**Kick-off: SC/UPC single-mode simplex patch cord, 3 m**

Data centres and telecom operators need a short fibre lead between two SC ports. Technicians swap it by hand, without tools, while the rack runs. It sells by the box, so it must be cheap. Plan for 500,000 cords a year.

**Targets**
- Length 3.0 to 3.3 m, on 3 mm cable, which the racks' cable guides take.
- At most 35 g, and 70 mm from the plug's tip to the end of its strain relief.
- Insertion loss at most 0.3 dB and return loss at least 50 dB, at 1310 and 1550 nm.
- A 90 N pull on the cable must neither unplug it nor disturb the light.
- At most 20 N by hand to insert or release.
- 1,000 matings.
- The fibre is never bent tighter than 15 mm radius, packed or hanging sideways from a port.
- -20 to +70 °C, in ordinary indoor air.
- Tips protected until use.

**Fixed by the adapter (IEC 61754-4)**
- Ferrule 2.499 ± 0.0005 mm. Mating pushes it back about 0.4 mm, against 7.8 to 11.8 N; it must yield at least 1.6 mm.
- Plug nose 8.8 to 9.0 by 7.2 to 7.4 mm; key 1.6 to 1.8 mm wide, 0.8 to 0.9 mm high.
- Bore round the adapter's sleeve holder 4.8 to 4.9 mm.
- Two sprung catches hold ridges 6.8 to 7.4 mm across, with a neck of 4.9 to 5.3 mm behind them. The catch face lies 5.3 to 5.5 mm behind the nose and 7.15 to 7.5 mm behind the free tip.
- Ramps that lift the catches: 25 to 35° going in, 19 to 23° for release.

**Means**

We are a connector and cable-assembly maker. We have presses, plating, injection moulding with a stock of common resins, machining, wire forming and assembly benches. Suppliers cover castings, stampings, ceramics, extrusions, cable and rubber.

The designer's answer:

Two forces shape this plug. The ferrule must press on its partner with 7.8 to 11.8 N, and the cable may be pulled with 90 N. They have to take separate ways.

**Keeping the pull off the glass**

A ferrule fixed in the plug is the simplest layout. But the free tip may lie anywhere from 7.15 to 7.5 mm ahead of the catch face, so two rigid plugs could miss each other by tenths of a millimetre. An air gap ruins the return loss. The ferrule therefore floats on a spring. Its domed tip, polished to 15 mm radius, flattens against the other one.

I could anchor the cable to the floating part, but then any pull above the spring's 10 N or so would part the tips. Clamping only the jacket is no better: its section is π/4 × (3.0² − 1.9²) = 4.2 mm², so 90 N makes 21 MPa, too much for soft PVC over years. So the aramid yarn takes the pull. It is crimped to a rear body, which hands the load to an inner housing held by the adapter's catches. The buffered fibre slides and bows inside.

The ferrule is bought: ground zirconia, 2.499 by 10.5 mm. It presses 2.3 mm deep into a brass hub with 0.014 mm of interference, and epoxy holds the glass. The hub's 4.5 mm flange rests on a wall in the inner housing, which puts the tip 7.4 mm ahead of the catch face. Two teeth in the housing run in slots in the flange. After the full 2.0 mm retreat they still engage by 1.0 mm, so the tip can't turn.

The spring has 8 active coils of 0.55 mm stainless wire, 3.9 mm across. Its rate is 70,000 × 0.55⁴ / (8 × 3.35³ × 8) = 2.66 N/mm. From 11.7 mm free to 8.5 mm fitted it gives 8.5 N; mated, 9.6 N; at the stop, 13.8 N. With 0.5 mm wire and the same coils, the mated force would be only 6.3 N. At the stop it has 6.5 mm of room, and ten coils are solid at 5.5 mm.

The rear body could screw into the housing, but the socket's wall is only about 0.35 mm at its thinnest, too little for a thread, and turning would twist the fibre. It snaps in instead. The housing's rear is split into two legs, and a 6.0 mm barb drops into a window in each. The barb overlaps each ledge by 0.48 mm, about 2.1 mm². With the spring's share, (90 + 9.6) / 4.2 = 24 MPa. The four strips beside the windows total about 6.3 mm², so they carry 16 MPa. The ridges that the adapter's catches hold, 3.9 by 1.0 mm at the root, see 13 MPa in shear.

A side pull could lever the barb out. The barrel therefore bears in the closed part of the socket and the collar between the legs, one on each side of the barb. The grip also closes round the legs' thick heels. They can move 0.25 mm at most, counting the grip's own shift, so about half of the overlap remains.

The rear body is brass because its walls go down to 0.35 mm at the spring pocket and under the crimp, where a plastic would creep. At the neck in its tail, 90 N on 3.8 mm outside and 3.1 mm inside is 24 MPa, which is little for brass.

**Letting go of the adapter**

The catches must hold against the cable and yield to the hand. A single housing can't do both, so a grip slides over the inner housing. Its ramps lift the catches off the ridges. They rise 1.035 mm at 23°, which takes 2.44 mm, and so I give the grip a 2.4 mm stroke. Slid back, its crests reach 0.1 mm past the catch face.

The grip's windows also make both stops. Their rear edges push on two lugs of the housing; their front edges, on low bridges at the nose, pull on the ridges. The bridges lie 0.05 mm lower than the ridges, so they don't hook the catches. Each is about 0.44 mm thick, 2.0 mm long and spans 4.1 mm. With 10 N on each, bending is (10 × 4.1 / 8) / (0.44 × 2.0² / 6) = 17 MPa. I leave out a return spring: the grip stays where the hand leaves it.

Both housings need a resin that flexes in a snap and fills walls of 0.35 mm. Unfilled PBT would suit and hardly swells, but we stock only the glass-filled grade, which is too stiff for these snaps. I take unfilled PA6 V0 and size for its swelling, about 0.7% in room air. The grip is moulded at 8.87 by 7.28 mm and becomes 8.93 by 7.33 mm. With a scatter of 0.06 mm it stays inside the adapter's limits, dry or swelled.

**Making a million plugs a year**

At this volume moulds pay for themselves, and every moulded shape must leave two halves and simple cores. The housings' windows open along the pull, and a core enters from each end. The boot is TPE on a core pin, and blades in the halves form its slots. The dust cap is LDPE. Hub and rear body are turned from C360 bar, milled and nickel-plated. The crimp sleeve is turned from 6061-T4, soft enough to be squeezed. The spring is coiled. Ferrule and cable are bought.

The boot reaches 36.8 mm back and tapers from 5.8 to 4.0 mm. Its twelve pairs of slots lie crosswise in turn, closer toward the tail, and close as it bends. They are only 0.3 mm wide: a slanting pull closes both crosswise sets at once, and slots of 0.5 mm would then let the cable bend to 10 mm radius near the tail.

**Order of assembly**

Boot, open sleeve and rear body go onto the whole jacket first; their bores are 3.1, 3.2 and 3.1 mm for a 3.0 mm cable. The spring waits on the stripped buffer. The ferrule is pressed into the hub, and the glass is glued in and cured. The inner housing goes over hub and spring and snaps onto the rear body. The yarn is spread over the knurl, the sleeve slid up and crimped, and the boot pushed over it. The tip is cleaved and polished while it still stands free. Then the grip snaps on from the front, and the cap follows.

**Against the brief**

- Length: met, for 3.0 to 3.3 m. The 3.0 mm cable is cut at 3.15 m, and only short stubs of glass are lost.
- Mass: met, 28 g against 35 g, of which the cable is 22 g.
- Plug length: met, 60.8 mm from tip to boot end, where 70 mm is allowed.
- Losses: to be tested on every cord.
- 90 N pull: to be tested. The stresses are modest in a straight pull at room temperature. A side pull can halve the overlap at one ledge and so double its stress to nearly 50 MPa. Moist PA6 yields at about that, so before release the barb must overlap more, or the grip close tighter round the heels. That, the ledges at 70 °C and the grip of the crimp on the yarn are the weak spots.
- Hand force: to be tested. The spring takes 9.6 N of the 20 N, and lifting the catches must fit in the rest.
- 1,000 matings: to be tested.
- Bend radius: met in the coil's turns, at 27.5 mm or more against 15 mm. Where the inner end climbs about 6 mm to a plug lying on the coil, it may be tighter and has to be checked. So does the buffer inside a mated plug, which must bow or slide back by 0.4 mm. In the boot, not shown yet: fully closed, the last slots allow 3.5 mm / 0.143 rad = 24 mm, and with both crosswise sets closed by a slanting pull, 24 / √2 = 17 mm, but 2% more squeeze at the soft TPE's surface makes that 15 mm. A slanting pull has to be tried, and the slots narrowed if the cable bends tighter. With one set closed the boot turns through only about 42°, so the cable's bend just behind it has to be tested.
- Temperature: to be tested, above all the snaps. Air much damper than a normal room would swell the grip beyond its limits; that is the price of PA6.
- Ferrule force and yield: met, 9.6 N and 2.0 mm, or 1.8 mm if the rear body is pushed to the front of its play; 1.6 mm is needed.
- Adapter fit: nose as above, if the first mouldings confirm the scatter. Key 1.7 by 0.85 mm, ridges 6.9 mm, catch face 5.4 mm, tip 7.4 mm and entry ramps of 30° are met as designed. The release ramps stand at 23°, right at the limit, and have to be measured. To leave room for scatter they must be flatter: 21° takes 2.70 mm, and so a longer stroke. The neck swells from 5.25 to 5.29 mm, against 5.3 mm allowed, and the nose bore from 4.85 to 4.88 mm, against 4.9 mm, so both have to be measured on the first mouldings. A scatter of 0.06 mm would take both over, so the neck must be drawn narrower and the bore held more closely.
- Ferrule diameter: met by the bought part, checked on receipt.
- Tips protected: met against dust and touch by a cap on each ferrule; it doesn't seal against water.
- No tools: met, by pushing and pulling the grip.
- Cost: not costed.

design.py (build123d, millimetres) builds the pieces and their assembly, and ends with product, the parts list, where each made piece names the folder of its shop programs. Its other words: bodies: what moves as one, the first standing still; joins: how the copies of a body hold; joints: a tree, each at 0 in the pose drawn; holds_by: the pair that keeps a setting, or hand, or load; stops: copies that meet at the end of a range; springs: their two ends; cables: drawn only; order: each copy with the way it comes from, and how far; show: about six seconds of the product at work; stands: false if it is held, hung or bolted down; mounted: what a wall, door or bench holds; set: formed after fitting; comes_out: pulls right out; in_place: wound, tied or threaded where it sits; yearly: how many are made in a year; spec: the ratings, loads, sizes and flows of such a product; tools: tool points with their payload.

FILE: design.py
"""SC/UPC single-mode simplex patch cord, 3 m.

In a plug, z runs back from the inner housing's nose, the key looks to +y and the latch windows to +x and -x.
A name that ends in _Z places a piece in its plug, or a feature on its piece.
"""
from math import cos, radians, sin, tan

from build123d import *


DRAFT = 0.5
SLOPE = tan(radians(DRAFT))
PLAY = 0.2  # across moulded slides
LEAD = 0.3  # lead-in of moulded mouths and noses
FROM_FRONT = (Align.CENTER, Align.CENTER, Align.MIN)

# Ferrule to IEC 61754-4, and fibre
FERRULE_Z, FERRULE_D, FERRULE_L = -2.0, 2.499, 10.5
TIP_R, TIP_CHAMFER, FUNNEL_L = 15.0, 0.5, 1.0
FERRULE_BORE, GLASS_D, BUFFER_D = 0.126, 0.125, 0.9
RETREAT = 2.0

# Hub
HUB_Z, HUB_L, HUB_CHAMFER, HUB_BORE, HUB_FUNNEL_D = 6.2, 7.4, 0.2, 1.0, 2.0
FLANGE_D, FLANGE_L, STEM_D = 4.5, 3.2, 2.6
SEAT_D, SEAT_L = 2.485, FERRULE_Z + FERRULE_L - HUB_Z  # press fit; its floor sets the tip 7.4 ahead of the catch face
WELL_D, WELL_L = 1.6, SEAT_L + 0.5  # room for epoxy behind the ferrule
NOTCH_D, NOTCH_R, NOTCHES = 1.5, 2.5, 4

# Spring: 8.5 N at rest, 9.6 N with the ferrule mated 0.4 back, 13.8 N at the stop
SPRING_Z, SPRING_D, SPRING_L, SPRING_FREE = HUB_Z + FLANGE_L, 3.9, 8.5, 11.7
WIRE_D, COILS = 0.55, 8

# Rear body: barrel and collar bear in the inner housing, one on each side of the barb
BODY_Z, BODY_L, BODY_CHAMFER = SPRING_Z + RETREAT, 15.4, 0.1
BARREL_D, BARREL_L = 4.8, 7.0
POCKET_D, POCKET_L = 4.1, SPRING_L - RETREAT
BARB_D, BARB_END, BARB_FLATS = 6.0, 8.0, 3.9
COLLAR_D, COLLAR_END = 5.0, 9.2
TAIL_D, KNURL_L = 4.1, 4.0  # the knurled tail is drawn smooth
PASSAGE_D = 3.1  # passes over the jacket
NECK_Z, NECK_L, NECK_DEPTH = 13.4, 1.1, 0.15  # in the knurl; the crimp drives yarn and sleeve into it

# Inner housing: nose bore, ridges and grooves to IEC 61754-4
INNER_W, INNER_H, INNER_L = 5.6, 5.6, 21.8
INNER_CORNER, INNER_KEY_CORNER = 0.4, 0.9  # the large corners let the grip on one way only
NOSE_BORE, NOSE_DEPTH, THROAT_D = 4.85, 5.4, 3.0
LATCH_W, RIDGE_W, RIDGE_Z, CATCH_Z = 3.9, 6.9, 4.4, 5.4
GROOVE_W, GROOVE_END = 5.25, 7.7
LUG_W, LUG_X, LUG_RAMP, LUG_END = 2.4, 3.85, 1.8, 10.0
SOCKET_D, SOCKET_Z = 4.9, BODY_Z - PLAY  # the rear body overtravels, so that its barb always drops in
LEGS_W, SPLIT_W, SPLIT_Z = 5.8, 2.6, 13.0  # in front of the split the socket is closed round the barrel
HEEL_W, HEEL_Z, HEEL_RAMP = 7.25, 16.2, 1.0  # the grip closes round the heels and keeps the legs on the barb
GATE_RECESS = 0.2  # keeps the gate's scar off the grip

# Grip, slid right back; pushed, its nose is flush with the inner housing's. Nose, key, windows and ramps to IEC 61754-4
GRIP_Z = GRIP_STROKE = 2.4
GRIP_W, GRIP_H, GRIP_L = 8.87, 7.28, 25.7  # as moulded; swelled in room air, 8.93 by 7.33, for an adapter's mouth of 9.0 by 7.4 at the least
WAIST_W, WAIST_H = 8.5, 7.05
GRIP_ROWS = [  # z, width, height, corner
    (0, 7.7, 7.0, 0.4), (1.0, GRIP_W, GRIP_H, 0.5), (13.4, GRIP_W, GRIP_H, 0.5),  # nose
    (13.7, GRIP_W, GRIP_H, 0.25), (14.4, GRIP_W, GRIP_H, 0.25),  # corner pads
    (16.3, WAIST_W, WAIST_H, 0.4), (21.9, WAIST_W, WAIST_H, 0.4),  # waist
    (22.4, GRIP_W, GRIP_H, 0.6), (GRIP_L, GRIP_W, GRIP_H, 0.6)]  # collar
RIBS, RIB_Z, RIB_PITCH, RIB_L = 5, 16.8, 1.0, 0.6
RIB_SECTION = (GRIP_W, GRIP_H, 0.6)
KEY_W, KEY_H, KEY_Z, KEY_END = 1.7, 0.85, 5.0, 9.6
WINDOW_W, WINDOW_Z, WINDOW_END = LATCH_W + PLAY, RIDGE_Z - GRIP_Z, LUG_END - GRIP_Z + GRIP_STROKE
NARROW_W, NARROW_R = 3.2, 0.4  # the windows' rear part, with round corners where the lugs strain it
CHANNEL_W, CHANNEL_X, CHANNEL_END = 5.5, 3.4, 7.9  # its floor runs on as the bridges, which lie lower than the ridges
ENTRY_ANGLE, RELEASE_ANGLE, OVERTRAVEL = 30, 23, 0.1
CREST_END = CATCH_Z - GRIP_Z + OVERTRAVEL  # slid back, the crests reach past the catch face and hold the adapter's catches clear of the ridges
PANEL_W, PANEL_L, PANEL_Z, PANEL_DEPTH = 4.6, 2.0, 24.1, 0.2
DIMPLE_D, DIMPLE_Z, DIMPLE_DEPTH = 1.5, 12.1, 0.2
SILL_W, SILL_CORNER = 7.1, 0.8  # going on, the ridges pass freely into the windows, and the lugs snap over the sills
CHAMBER_W, CHAMBER_Z = 7.3, 11.6

# Crimp sleeve: a skirt on the yarn and a cuff on the jacket; a die's hexagon is drawn round
SLEEVE_Z, SLEEVE_L, SKIRT_L, CUFF_Z = 22.8, 9.0, 4.4, 5.0
SKIRT_D, SKIRT_BORE, CUFF_D = 4.95, 4.3, 3.8  # as crimped
OPEN_SLEEVE = (5.15, 4.5, 3.9, 3.2)  # skirt and cuff before crimping, outside and bore: it slides over jacket, yarn and knurl
SKIRT_DENT = (BODY_Z + NECK_Z - SLEEVE_Z, NECK_L, NECK_DEPTH)  # what the die presses in: middle, length, depth
CUFF_DENT = (7.2, 2.8, 0.15)  # grips the jacket, and leaves the buffer free to slide

# Boot
BOOT_Z, BOOT_L, BOOT_BELLY = 22.0, 36.8, 8.0
BOOT_D, BOOT_TAIL_D = 5.8, 4.0
BOOT_FRONT_D = 5.6  # clear of the sliding grip, also when stretched
BOOT_SEAT_D, BOOT_SEAT_L = 4.7, SLEEVE_Z + CUFF_Z - BOOT_Z  # stretched over the skirt
BOOT_LIP_D = 4.3  # snaps in front of the sleeve
BOOT_BORE, BOOT_BORE_Z = 3.1, 10.2
SLOTS, SLOT_Z, SLOT_PITCH, SLOT_CLOSING = 12, 10.6, 2.5, 0.08
SLOT_W, WEB_W, WEB_TAPER = 0.3, 2.9, 0.05  # with both crosswise sets closed, the last slots still leave the cable a radius of 17

# Dust cap
CAP_Z, CAP_L, CAP_D, CAP_OFF = -5.2, 8.4, 4.0, 12.0
CAP_FLANGE_D, CAP_FLANGE_L, CAP_ROUND = 6.0, 1.5, 0.5
CAP_BORE, CAP_SEAT_L, CAP_WELL_D, CAP_FLOOR = 2.4, 2.5, 1.8, 1.2

CABLE_D, COIL_R, COIL_EIGHTHS = 3.0, 27.5, 87
JACKET_BORE, YARN_BORE, JACKET_Z = 1.9, 1.0, SLEEVE_Z + CUFF_Z
WHOLE_Z, CORD_Z = 32.6, BOOT_Z + BOOT_L  # where it is clear of the crimp, and where it leaves the boot
PLUG_POSES = [  # the boot's end; heading, dip and roll of the cable there
    ((-23.2, 16.5, CABLE_D + GRIP_W / 2), 34.5, 0, 0),
    ((-33.8, 51.0, BOOT_TAIL_D / 2), 205.5, 9, 78)]
BOOT_ROLL = -45
PLUGS = [Pos(end) * Rot(Z=heading) * Rot(Y=90 + dip) * Rot(Z=roll) * Pos(Z=-CORD_Z) for end, heading, dip, roll in PLUG_POSES]


def turned(*outline):
    """A solid of revolution about z, from (diameter, z) corners."""
    with BuildPart() as part:
        with BuildSketch(Plane.XZ):
            Polygon(*[(d / 2, z) for d, z in outline], align=None)
        revolve(axis=Axis.Z)
    return part.part


def drill_point(d, pilot=0):
    """How far a drill's 118 degree cone runs on, to the pilot hole."""
    return (d - pilot) / 2 / tan(radians(59))


def section(w, h, corner, key_corner=None, slope=SLOPE):
    """A rectangle with cut corners, whose wide faces fall away from the parting at x = 0."""
    x, y, key_corner = w / 2, h / 2, key_corner or corner
    low, high = -y + slope * (x - corner), y - slope * (x - key_corner)
    with BuildSketch() as sketch:
        Polygon((0, -y), (x - corner, low), (x, low + corner), (x, high - key_corner), (x - key_corner, high), (0, y), align=None)
        mirror(about=Plane.YZ)
    return sketch.sketch


def lofted(rows, slope=SLOPE):
    """A ruled body through rows of z and a section's sizes."""
    with BuildPart() as part:
        for z, *size in rows:
            with BuildSketch(Plane.XY.offset(z)):
                add(section(*size, slope=slope))
        loft(ruled=True)
    return part.part


def make_ferrule():
    with BuildPart() as ferrule:
        add(turned((FERRULE_BORE, 0), (FERRULE_D - 2 * TIP_CHAMFER, 0), (FERRULE_D, TIP_CHAMFER), (FERRULE_D, FERRULE_L - HUB_CHAMFER),
                   (FERRULE_D - HUB_CHAMFER, FERRULE_L), (BUFFER_D, FERRULE_L), (FERRULE_BORE, FERRULE_L - FUNNEL_L)))
        with Locations((0, 0, TIP_R)):  # the polished dome
            Sphere(TIP_R, mode=Mode.INTERSECT)
    return ferrule.part


def make_hub():
    with BuildPart() as hub:
        add(turned((0, 0), (FLANGE_D - 2 * HUB_CHAMFER, 0), (FLANGE_D, HUB_CHAMFER), (FLANGE_D, FLANGE_L), (STEM_D, FLANGE_L), (STEM_D, HUB_L), (0, HUB_L)))
        add(turned((0, 0), (SEAT_D + HUB_CHAMFER, 0), (SEAT_D, HUB_CHAMFER / 2), (SEAT_D, SEAT_L), (WELL_D, SEAT_L), (WELL_D, WELL_L),
                   (0, WELL_L + drill_point(WELL_D))), mode=Mode.SUBTRACT)
        with Locations((0, 0, HUB_L)):  # the buffer's bore, with a funnel for the glass
            CounterSinkHole(HUB_BORE / 2, HUB_FUNNEL_D / 2, counter_sink_angle=90)
        with PolarLocations(NOTCH_R, NOTCHES):  # key slots: the hub goes in at any quarter turn
            Cylinder(NOTCH_D / 2, FLANGE_L, align=FROM_FRONT, mode=Mode.SUBTRACT)
    return hub.part


def make_spring():
    """The room that the coils fill, as fitted"""
    with BuildPart() as spring:
        Cylinder(SPRING_D / 2, SPRING_L, align=FROM_FRONT)
        Hole(SPRING_D / 2 - WIRE_D)
    return spring.part


def make_rear_body():
    edge = 2 * BODY_CHAMFER
    with BuildPart() as body:
        add(turned((0, 0), (BARREL_D, 0), (BARREL_D, BARREL_L), (BARB_D - edge, BARREL_L), (BARB_D, BARREL_L + BODY_CHAMFER), (BARB_D, BARB_END),
                   (COLLAR_D, BARB_END), (COLLAR_D, COLLAR_END), (TAIL_D, COLLAR_END),
                   (TAIL_D, BODY_L - BODY_CHAMFER), (TAIL_D - edge, BODY_L), (0, BODY_L)))
        with BuildSketch(Plane.XZ), Locations((TAIL_D / 2, NECK_Z)):
            Rectangle(2 * NECK_DEPTH, NECK_L)
        revolve(axis=Axis.Z, mode=Mode.SUBTRACT)
        Cylinder(POCKET_D / 2, POCKET_L, align=FROM_FRONT, mode=Mode.SUBTRACT)  # the spring's seat
        with Locations((0, 0, BODY_L)):  # the cable's passage, in which the buffer can bow
            CounterSinkHole(PASSAGE_D / 2, PASSAGE_D / 2 + BODY_CHAMFER, counter_sink_angle=90)
        with Locations((0, 0, BARREL_L)), GridLocations(0, BARB_FLATS + BARB_D, 1, 2):  # flats against turning
            Box(BARB_D, BARB_D, BARB_END - BARREL_L, align=FROM_FRONT, mode=Mode.SUBTRACT)
    return body.part


def inner_front_room():
    """The bore that takes the adapter's sleeve holder, and the ferrule's throat."""
    return turned((0, 0), (NOSE_BORE, 0), (NOSE_BORE, NOSE_DEPTH - LEAD), (NOSE_BORE - 2 * LEAD, NOSE_DEPTH),
                  (THROAT_D, NOSE_DEPTH), (THROAT_D, HUB_Z), (0, HUB_Z))


def barb_way():
    """A ramped keyway in the legs' ends: the barb enters and spreads them only with its flats in line with the windows."""
    start, half = BODY_Z + COLLAR_END, (BARB_FLATS + PLAY) / 2
    with BuildPart() as way:
        add(turned((0, start), (COLLAR_D, start), (BARB_D + PLAY, INNER_L), (0, INNER_L)))
        with BuildSketch(Plane.YZ):
            Polygon((-half, start), (half, start), (half + PLAY / 2, INNER_L), (-half - PLAY / 2, INNER_L), align=None)
        extrude(amount=BARB_D, both=True, mode=Mode.INTERSECT)
    return way.part


def inner_rear_room():
    """The hub's guide with two teeth, the rear body's socket, and the split that leaves two springy legs."""
    guide, mouth = FLANGE_D + PLAY, SOCKET_D + 2 * SLOPE * (INNER_L - SOCKET_Z)
    half, root, flare = SPLIT_W / 2, SPLIT_Z + SPLIT_W / 2, SLOPE * (INNER_L - SPLIT_Z)
    with BuildPart() as room:
        add(turned((0, HUB_Z), (guide - 2 * HUB_CHAMFER, HUB_Z), (guide, HUB_Z + HUB_CHAMFER), (guide + 2 * SLOPE * (SOCKET_Z - HUB_Z), SOCKET_Z),
                   (SOCKET_D, SOCKET_Z), (mouth, INNER_L), (0, INNER_L)))
        with BuildSketch(Plane.XY.offset(HUB_Z)), PolarLocations(NOTCH_R, 2):
            Circle((NOTCH_D - PLAY) / 2)
        extrude(amount=FLANGE_L - PLAY, taper=DRAFT, mode=Mode.SUBTRACT)
        with BuildSketch(Plane.XZ):
            with BuildLine():
                Polyline((-half, root), (-half - flare, INNER_L), (half + flare, INNER_L), (half, root))
                ThreePointArc((half, root), (0, SPLIT_Z), (-half, root))
            make_face()
        extrude(amount=INNER_H, both=True)
        add(barb_way())
    return room.part


def make_inner_housing():
    rows = [(0, INNER_W - PLAY, INNER_KEY_CORNER), (LEAD, INNER_W, INNER_KEY_CORNER), (GRIP_Z + CHANNEL_END, INNER_W, INNER_KEY_CORNER),
            (SOCKET_Z, LEGS_W, INNER_KEY_CORNER), (HEEL_Z, LEGS_W, INNER_KEY_CORNER),
            (HEEL_Z + HEEL_RAMP, HEEL_W, INNER_CORNER), (INNER_L, HEEL_W, INNER_CORNER)]
    with BuildPart() as housing:
        add(lofted([(z, w, INNER_H, INNER_CORNER, key_corner) for z, w, key_corner in rows]))
        with BuildSketch(Plane.YZ) as ridges, Locations((0, RIDGE_Z)):  # ridges for the adapter's catches, with a lead into the grip's windows
            Rectangle(LATCH_W, CATCH_Z - RIDGE_Z, align=(Align.CENTER, Align.MIN))
            chamfer(ridges.vertices().group_by(Axis.Y)[0], LEAD)
        extrude(amount=RIDGE_W / 2, both=True)
        with Locations((0, 0, CATCH_Z)), GridLocations(GROOVE_W + INNER_W, 0, 2, 1):  # grooves for the catches' lips
            Box(INNER_W, INNER_H, GROOVE_END - CATCH_Z, align=FROM_FRONT, mode=Mode.SUBTRACT)
        with BuildSketch(Plane.XZ):  # lugs that the grip snaps over and pushes on
            Polygon((0, GROOVE_END), (INNER_W / 2, GROOVE_END), (LUG_X, GROOVE_END + LUG_RAMP), (LUG_X, LUG_END), (0, LUG_END), align=None)
            mirror(about=Plane.YZ)
        extrude(amount=LUG_W / 2, both=True)
        with Locations((0, 0, BODY_Z + BARREL_L - PLAY)):  # windows for the barb
            Box(HEEL_W, BARB_FLATS + PLAY, BARB_END - BARREL_L + PLAY, align=FROM_FRONT, mode=Mode.SUBTRACT)
        with Locations((0, -INNER_H / 2, NOSE_DEPTH)):  # the gate's recess, over the throat's wall
            Box(INNER_W, 2 * GATE_RECESS, HUB_Z - NOSE_DEPTH, align=FROM_FRONT, mode=Mode.SUBTRACT)
        add([inner_front_room(), inner_rear_room()], mode=Mode.SUBTRACT)
    return housing.part


def grip_room(*rows):
    """The grip's bore through rows of z, width and corners, drafted both ways from the channels' rear end."""
    grown = [(2 * SLOPE * abs(row[0] - CHANNEL_END), *row) for row in rows]
    return lofted([(z, w + more, INNER_H + PLAY + more, *corners) for more, z, w, *corners in grown], slope=0)


def grip_front_room():
    return grip_room(*[(z, INNER_W + PLAY, INNER_CORNER, INNER_KEY_CORNER) for z in (0, CHANNEL_END)])


def grip_rear_room():
    """Wider than the ridges, all the way to the windows' wide part."""
    return grip_room((CHANNEL_END, SILL_W, SILL_CORNER), (WINDOW_END, SILL_W, INNER_CORNER),
                     (CHAMBER_Z, CHAMBER_W, INNER_CORNER), (GRIP_L, CHAMBER_W, INNER_CORNER))


def make_grip():
    side, lift = GRIP_W / 2, GRIP_W / 2 - CHANNEL_X
    with BuildPart() as grip:
        add(lofted(GRIP_ROWS))
        with BuildSketch(*[Plane.XY.offset(RIB_Z + k * RIB_PITCH) for k in range(RIBS)]):  # finger ribs
            add(section(*RIB_SECTION))
        extrude(amount=RIB_L)
        with BuildSketch(Plane.XZ), Locations((0, KEY_Z + KEY_W / 2)):  # key, with a round nose
            Circle(KEY_W / 2)
            Rectangle(KEY_W, KEY_END - KEY_Z - KEY_W / 2, align=(Align.CENTER, Align.MIN))
        extrude(amount=-GRIP_H / 2 - KEY_H)
        with BuildSketch(Plane.XZ):  # ramps that lift the adapter's catches, going in and for release
            Polygon((CHANNEL_X, 0), (side, 0), (side, lift / tan(radians(ENTRY_ANGLE))), align=None)
            Polygon((side, CREST_END), (side, CHANNEL_END), (CHANNEL_X, CHANNEL_END), (CHANNEL_X, CREST_END + lift / tan(radians(RELEASE_ANGLE))), align=None)
            mirror(about=Plane.YZ)
        extrude(amount=CHANNEL_W / 2, both=True, mode=Mode.SUBTRACT)
        with BuildSketch(Plane.XZ):  # windows, each behind a low, flat bridge that pulls on the ridge
            Polygon((0, WINDOW_Z), (CHANNEL_X, WINDOW_Z), (CHANNEL_X, 0), (side, 0), (side, CHANNEL_END), (0, CHANNEL_END), align=None)
            mirror(about=Plane.YZ)
        extrude(amount=WINDOW_W / 2, both=True, mode=Mode.SUBTRACT)
        with BuildSketch(Plane.YZ) as narrow, Locations((0, CHANNEL_END)):  # their narrow ends take the lugs
            Rectangle(NARROW_W, WINDOW_END - CHANNEL_END, align=(Align.CENTER, Align.MIN))
            fillet(narrow.vertices().group_by(Axis.Y)[-1], NARROW_R)
        extrude(amount=side, both=True, mode=Mode.SUBTRACT)
        with Locations((side, 0, PANEL_Z), (-side, 0, PANEL_Z)):  # sunk panels
            Box(2 * PANEL_DEPTH, PANEL_W, PANEL_L, mode=Mode.SUBTRACT)
        with Locations(Plane.YZ.offset(-side)), Locations((0, DIMPLE_Z)):  # dimple
            Cylinder(DIMPLE_D / 2, 2 * DIMPLE_DEPTH, mode=Mode.SUBTRACT)
        add([grip_front_room(), grip_rear_room()], mode=Mode.SUBTRACT)
    return grip.part


def dent(d, z, length, depth):
    """The corners of a crimp's ring dent in the diameter d."""
    return [(d, z - length / 2), (d - 2 * depth, z - length / 4), (d - 2 * depth, z + length / 4), (d, z + length / 2)]


def make_crimp_sleeve(crimped=True):
    skirt, skirt_bore, cuff, cuff_bore = (SKIRT_D, SKIRT_BORE, CUFF_D, CABLE_D) if crimped else OPEN_SLEEVE
    pressed = dent if crimped else lambda *_: []
    with BuildPart() as sleeve:
        add(turned((0, 0), (skirt, 0), *pressed(skirt, *SKIRT_DENT), (skirt, CUFF_Z),
                   (cuff, CUFF_Z), *pressed(cuff, *CUFF_DENT), (cuff, SLEEVE_L), (0, SLEEVE_L)))
        add(turned((0, 0), (skirt_bore, 0), *pressed(skirt_bore, *SKIRT_DENT), (skirt_bore, SKIRT_L), (cuff_bore, SKIRT_L + drill_point(skirt_bore, cuff_bore)),
                   *pressed(cuff_bore, *CUFF_DENT), (cuff_bore, SLEEVE_L), (0, SLEEVE_L)), mode=Mode.SUBTRACT)
    return sleeve.part


def make_yarn():
    """The cable's strength yarn, spread over the knurl; its strands are drawn as one skin"""
    rim, end = BODY_Z + BODY_L - SLEEVE_Z, WHOLE_Z - SLEEVE_Z
    with BuildPart() as yarn:
        add(turned((TAIL_D, 0), (SKIRT_BORE, 0), *dent(SKIRT_BORE, *SKIRT_DENT), (SKIRT_BORE, rim + PLAY), (JACKET_BORE, CUFF_Z),
                   *dent(JACKET_BORE, *CUFF_DENT), (JACKET_BORE, end), (YARN_BORE, end), (YARN_BORE, CUFF_Z),
                   (TAIL_D, rim), *dent(TAIL_D, *SKIRT_DENT)[::-1]))
    return yarn.part


def make_jacket_end():
    """The end of the cable's jacket, whole and unstretched, with the waist that the cuff presses into it"""
    waist, end = (CUFF_DENT[0] - CUFF_Z, *CUFF_DENT[1:]), WHOLE_Z - JACKET_Z
    with BuildPart() as jacket:
        add(turned((JACKET_BORE, 0), (CABLE_D, 0), *dent(CABLE_D, *waist), (CABLE_D, end), (JACKET_BORE, end), *dent(JACKET_BORE, *waist)[::-1]))
    return jacket.part

def boot_room():
    """Lip, seat over the skirt, room for the cuff, and the cable's bore."""
    mouth = SLEEVE_Z - BOOT_Z
    return turned((0, 0), (SKIRT_D + PLAY / 2, 0), (BOOT_LIP_D, mouth - LEAD), (BOOT_LIP_D, mouth), (BOOT_SEAT_D, mouth), (BOOT_SEAT_D, BOOT_SEAT_L),
                  (CUFF_D + PLAY, mouth + SLEEVE_L), (BOOT_BORE + 2 * SLOPE * (BOOT_L - BOOT_BORE_Z), BOOT_BORE_Z), (BOOT_BORE, BOOT_L), (0, BOOT_L))

def make_boot():
    with BuildPart() as boot:
        add(turned((0, 0), (BOOT_FRONT_D, 0), (BOOT_FRONT_D, BOOT_SEAT_L), (BOOT_D, BOOT_BELLY), (BOOT_TAIL_D, BOOT_L), (0, BOOT_L)))
        for k in range(SLOTS):  # pairs of slots, crosswise in turn, closer and with narrower webs toward the tail
            z = SLOT_Z + k * SLOT_PITCH - SLOT_CLOSING * k * (k - 1) / 2
            with Locations((0, 0, z)), PolarLocations((WEB_W - k * WEB_TAPER + BOOT_D) / 2, 2, start_angle=90 * k):
                Box(BOOT_D, BOOT_D, SLOT_W, mode=Mode.SUBTRACT)
        add(boot_room(), mode=Mode.SUBTRACT)
    return boot.part


def cap_room():
    """The seat that grips the ferrule; its cone stops on the chamfer and keeps the tip clear."""
    cone = FERRULE_Z + TIP_CHAMFER - CAP_Z - (FERRULE_D - CAP_BORE) / 2
    return turned((0, CAP_FLOOR), (CAP_WELL_D, CAP_FLOOR), (CAP_WELL_D, cone - (CAP_BORE - CAP_WELL_D) / 2), (CAP_BORE, cone),
                  (CAP_BORE, cone + CAP_SEAT_L), (CAP_BORE + LEAD, CAP_L), (0, CAP_L))


def make_dust_cap():
    with BuildPart() as cap:
        Cylinder(CAP_FLANGE_D / 2, CAP_FLANGE_L, align=FROM_FRONT)
        fillet(cap.edges().sort_by(Axis.Z)[0], CAP_ROUND)
        with BuildSketch(Plane.XY.offset(CAP_FLANGE_L)):
            Circle(CAP_D / 2)
        extrude(amount=CAP_L - CAP_FLANGE_L, taper=DRAFT)
        add(cap_room(), mode=Mode.SUBTRACT)
    return cap.part


def on_axis(plug, z):
    return (plug * Pos(Z=z)).position


def backward(plug):
    return on_axis(plug, 1) - on_axis(plug, 0)


def coil():
    """The cable's places and ways from plug to plug: a flat spiral whose turns touch."""
    near, far = PLUGS
    spiral = [(radians(90 - 45 * k), COIL_R + CABLE_D * k / 8) for k in range(COIL_EIGHTHS)]
    return [*[(on_axis(near, z), backward(near)) for z in (WHOLE_Z, CORD_Z)],
            *[((r * cos(a), r * sin(a), CABLE_D / 2), (sin(a), -cos(a), 0)) for a, r in spiral],
            *[(on_axis(far, z), -backward(far)) for z in (CORD_Z, WHOLE_Z)]]


def in_plugs(piece, z, roll=0):
    return [plug * Pos(Z=z) * Rot(Z=roll) * piece for plug in PLUGS]


if __name__ == "__main__":
    assembly = Compound(children=[
        *in_plugs(make_inner_housing(), 0),  # Inner housing
        *in_plugs(make_ferrule(), FERRULE_Z),  # Ferrule
        *in_plugs(make_hub(), HUB_Z),  # Hub
        *in_plugs(make_spring(), SPRING_Z),  # Spring
        *in_plugs(make_rear_body(), BODY_Z),  # Rear body
        *in_plugs(make_yarn(), SLEEVE_Z),  # Yarn
        *in_plugs(make_crimp_sleeve(), SLEEVE_Z),  # Crimp sleeve
        *in_plugs(make_jacket_end(), JACKET_Z),  # Jacket end
        *in_plugs(make_boot(), BOOT_Z, BOOT_ROLL),  # Boot
        *in_plugs(make_grip(), GRIP_Z),  # Grip
        *in_plugs(make_dust_cap(), CAP_Z),  # Dust cap
    ])

HOUSING_RESIN = "PA6 V0"  # moulds, fits and snaps are sized for it; the trade's usual resin, unfilled PBT V0, isn't stocked
YELLOW = "#ffdd10 plastic"
ENDS = list(enumerate(PLUGS, 1))

product = {
    "name": "SC/UPC single-mode simplex patch cord, 3 m",
    "yearly": 500000,
    "pieces": {
        "Inner housing": {"folder": "inner_housing", "material": HOUSING_RESIN, "finish": "white plastic"},
        "Ferrule": {"bought": "ground zirconia ferrule SC/UPC 2.499 x 10.5, bore 0.126", "material": "zirconia ceramic", "finish": "white ceramic", "grams": 0.3},
        "Hub": {"folder": "hub", "material": "brass C360", "finish": "nickel"},
        "Spring": {"folder": "spring", "material": "stainless steel 304", "finish": "stainless steel"},
        "Rear body": {"folder": "rear_body", "material": "brass C360", "finish": "nickel"},
        # The yarns, the jacket ends and the drawn cables are all one bought cable, 3.15 m for the nominal 3 m
        "Yarn": {"bought": "aramid yarn of the single-mode simplex cable 3.0", "material": "aramid yarn", "finish": "#e8d060 fabric", "grams": 0.02},
        "Crimp sleeve": {"folder": "crimp_sleeve", "material": "aluminium 6061-T4", "finish": "aluminium", "set": True},
        "Jacket end": {"bought": "jacket of the single-mode simplex cable 3.0", "material": "PVC", "finish": YELLOW, "grams": 0.03},
        "Boot": {"folder": "boot", "material": "TPE", "finish": "#0a90ec plastic"},
        "Grip": {"folder": "grip", "material": HOUSING_RESIN, "finish": "#0a84e6 plastic"},
        "Dust cap": {"folder": "dust_cap", "material": "LDPE", "finish": "#dcedf4 plastic"},  # milky and translucent
    },
    "bodies": {"cord": []}, "joins": [], "joints": [], "stops": [], "springs": [], "order": [],
    "cables": [{"d": CABLE_D, "finish": YELLOW, "through": [["cord", place, way] for place, way in coil()]}],
    "show": [{"move": {f"{joint} {n}": value for n, _ in ENDS}, "seconds": 1} for joint, value in [
        ("cap", CAP_OFF), ("grip", GRIP_STROKE), ("ferrule", RETREAT), ("grip", 0), ("ferrule", 0), ("cap", 0)]],
    # Coiled, it lies loose; in service it hangs from the catches of two adapters, and nothing is bolted down
    "stands": False, "mounted": [f"Inner housing-{n}" for n, _ in ENDS],
    "spec": {
        "mates": [["Grip-1", "SC plug, IEC 61754-4"]],
        "grams": 28,  # two plugs of 3, and 22 of cable
        "swap": {"pull": backward(PLUGS[0]), "grip": "Grip-1", "release": "grip 1", "tools": False},
        "loads": [{"on": f"{piece}-{n}", "newtons": newtons, "way": backward(plug)}  # a pull on the cable, and the pull that unplugs it
                  for n, plug in ENDS for piece, newtons in (("Crimp sleeve", 90), ("Grip", 20))],
    },
}

for n, plug in ENDS:
    back, front = backward(plug), -backward(plug)
    ferrule, grip, cap = f"ferrule {n}", f"grip {n}", f"cap {n}"
    slide = {"type": "slide", "at": on_axis(plug, 0)}
    product["bodies"] |= {ferrule: [f"Hub-{n}", f"Ferrule-{n}"], grip: [f"Grip-{n}"], cap: [f"Dust cap-{n}"]}
    # The grip's snap only keeps it captive: it slides its whole stroke before it catches
    # The boot is stretched on, and its lip also snaps in front of the sleeve
    product["joins"] += [[f"{a}-{n}", f"{b}-{n}", how] for a, b, how in [
        ("Ferrule", "Hub", "press"), ("Rear body", "Inner housing", "snap"), ("Grip", "Inner housing", "snap"),
        ("Yarn", "Rear body", "crimp"), ("Crimp sleeve", "Yarn", "crimp"), ("Crimp sleeve", "Jacket end", "crimp"),
        ("Boot", "Crimp sleeve", "press")]]
    product["joints"] += [  # the grip has no spring or detent, and lies where hand or weight leaves it
        {"name": ferrule, **slide, "on": "cord", "moves": ferrule, "axis": back, "range": [0, RETREAT]},
        {"name": grip, **slide, "on": "cord", "moves": grip, "axis": front, "range": [0, GRIP_STROKE], "holds_by": "hand"},
        {"name": cap, **slide, "on": ferrule, "moves": cap, "axis": front, "range": [0, CAP_OFF], "comes_out": True,
         "holds_by": [f"Dust cap-{n}", f"Ferrule-{n}"]}]
    product["stops"] += [{"joint": joint, "at": at, "between": [f"{a}-{n}", f"{b}-{n}"]} for joint, at, a, b in [
        (ferrule, 0, "Hub", "Inner housing"), (ferrule, RETREAT, "Hub", "Rear body"),
        (grip, 0, "Grip", "Inner housing"), (grip, GRIP_STROKE, "Grip", "Inner housing")]]
    product["springs"] += [{"copy": f"Spring-{n}", "from": [ferrule, on_axis(plug, SPRING_Z)], "to": ["cord", on_axis(plug, SPRING_Z + SPRING_L)]}]
    buffer_end = [ferrule, on_axis(plug, FERRULE_Z + FERRULE_L), front]
    product["cables"] += [  # the buffered fibre, and its bare glass glued in the ferrule
        {"d": BUFFER_D, "finish": "white plastic", "through": [["cord", on_axis(plug, WHOLE_Z), front], buffer_end]},
        {"d": GLASS_D, "finish": "clear", "through": [buffer_end, [ferrule, on_axis(plug, FERRULE_Z), front]]}]
    # Boot, sleeve and rear body wait on the jacket, the spring on the stripped buffer, and they are slid up in turn. The glass is glued
    # into the ferrule before the inner housing goes on, and is cleaved and polished before the grip goes on; these are no steps here
    product["order"] += [
        {"group": ferrule, "steps": [{"put": [f"Hub-{n}"]}, {"put": [f"Ferrule-{n}"], "from": front, "travel": 5}]},
        {"put": [f"Inner housing-{n}"], "from": front, "travel": 25},
        {"put": [f"@{ferrule}"], "from": back, "travel": 25},
        *[{"put": [f"{piece}-{n}"], "from": back, "travel": 20} for piece in ("Spring", "Jacket end", "Rear body")],
        {"put": [f"Yarn-{n}"], "in_place": "opened"},  # fanned out over the knurl
        *[{"put": [f"{piece}-{n}"], "from": back, "travel": 20} for piece in ("Crimp sleeve", "Boot")],
        *[{"put": [f"{piece}-{n}"], "from": front, "travel": 32} for piece in ("Grip", "Dust cap")]]
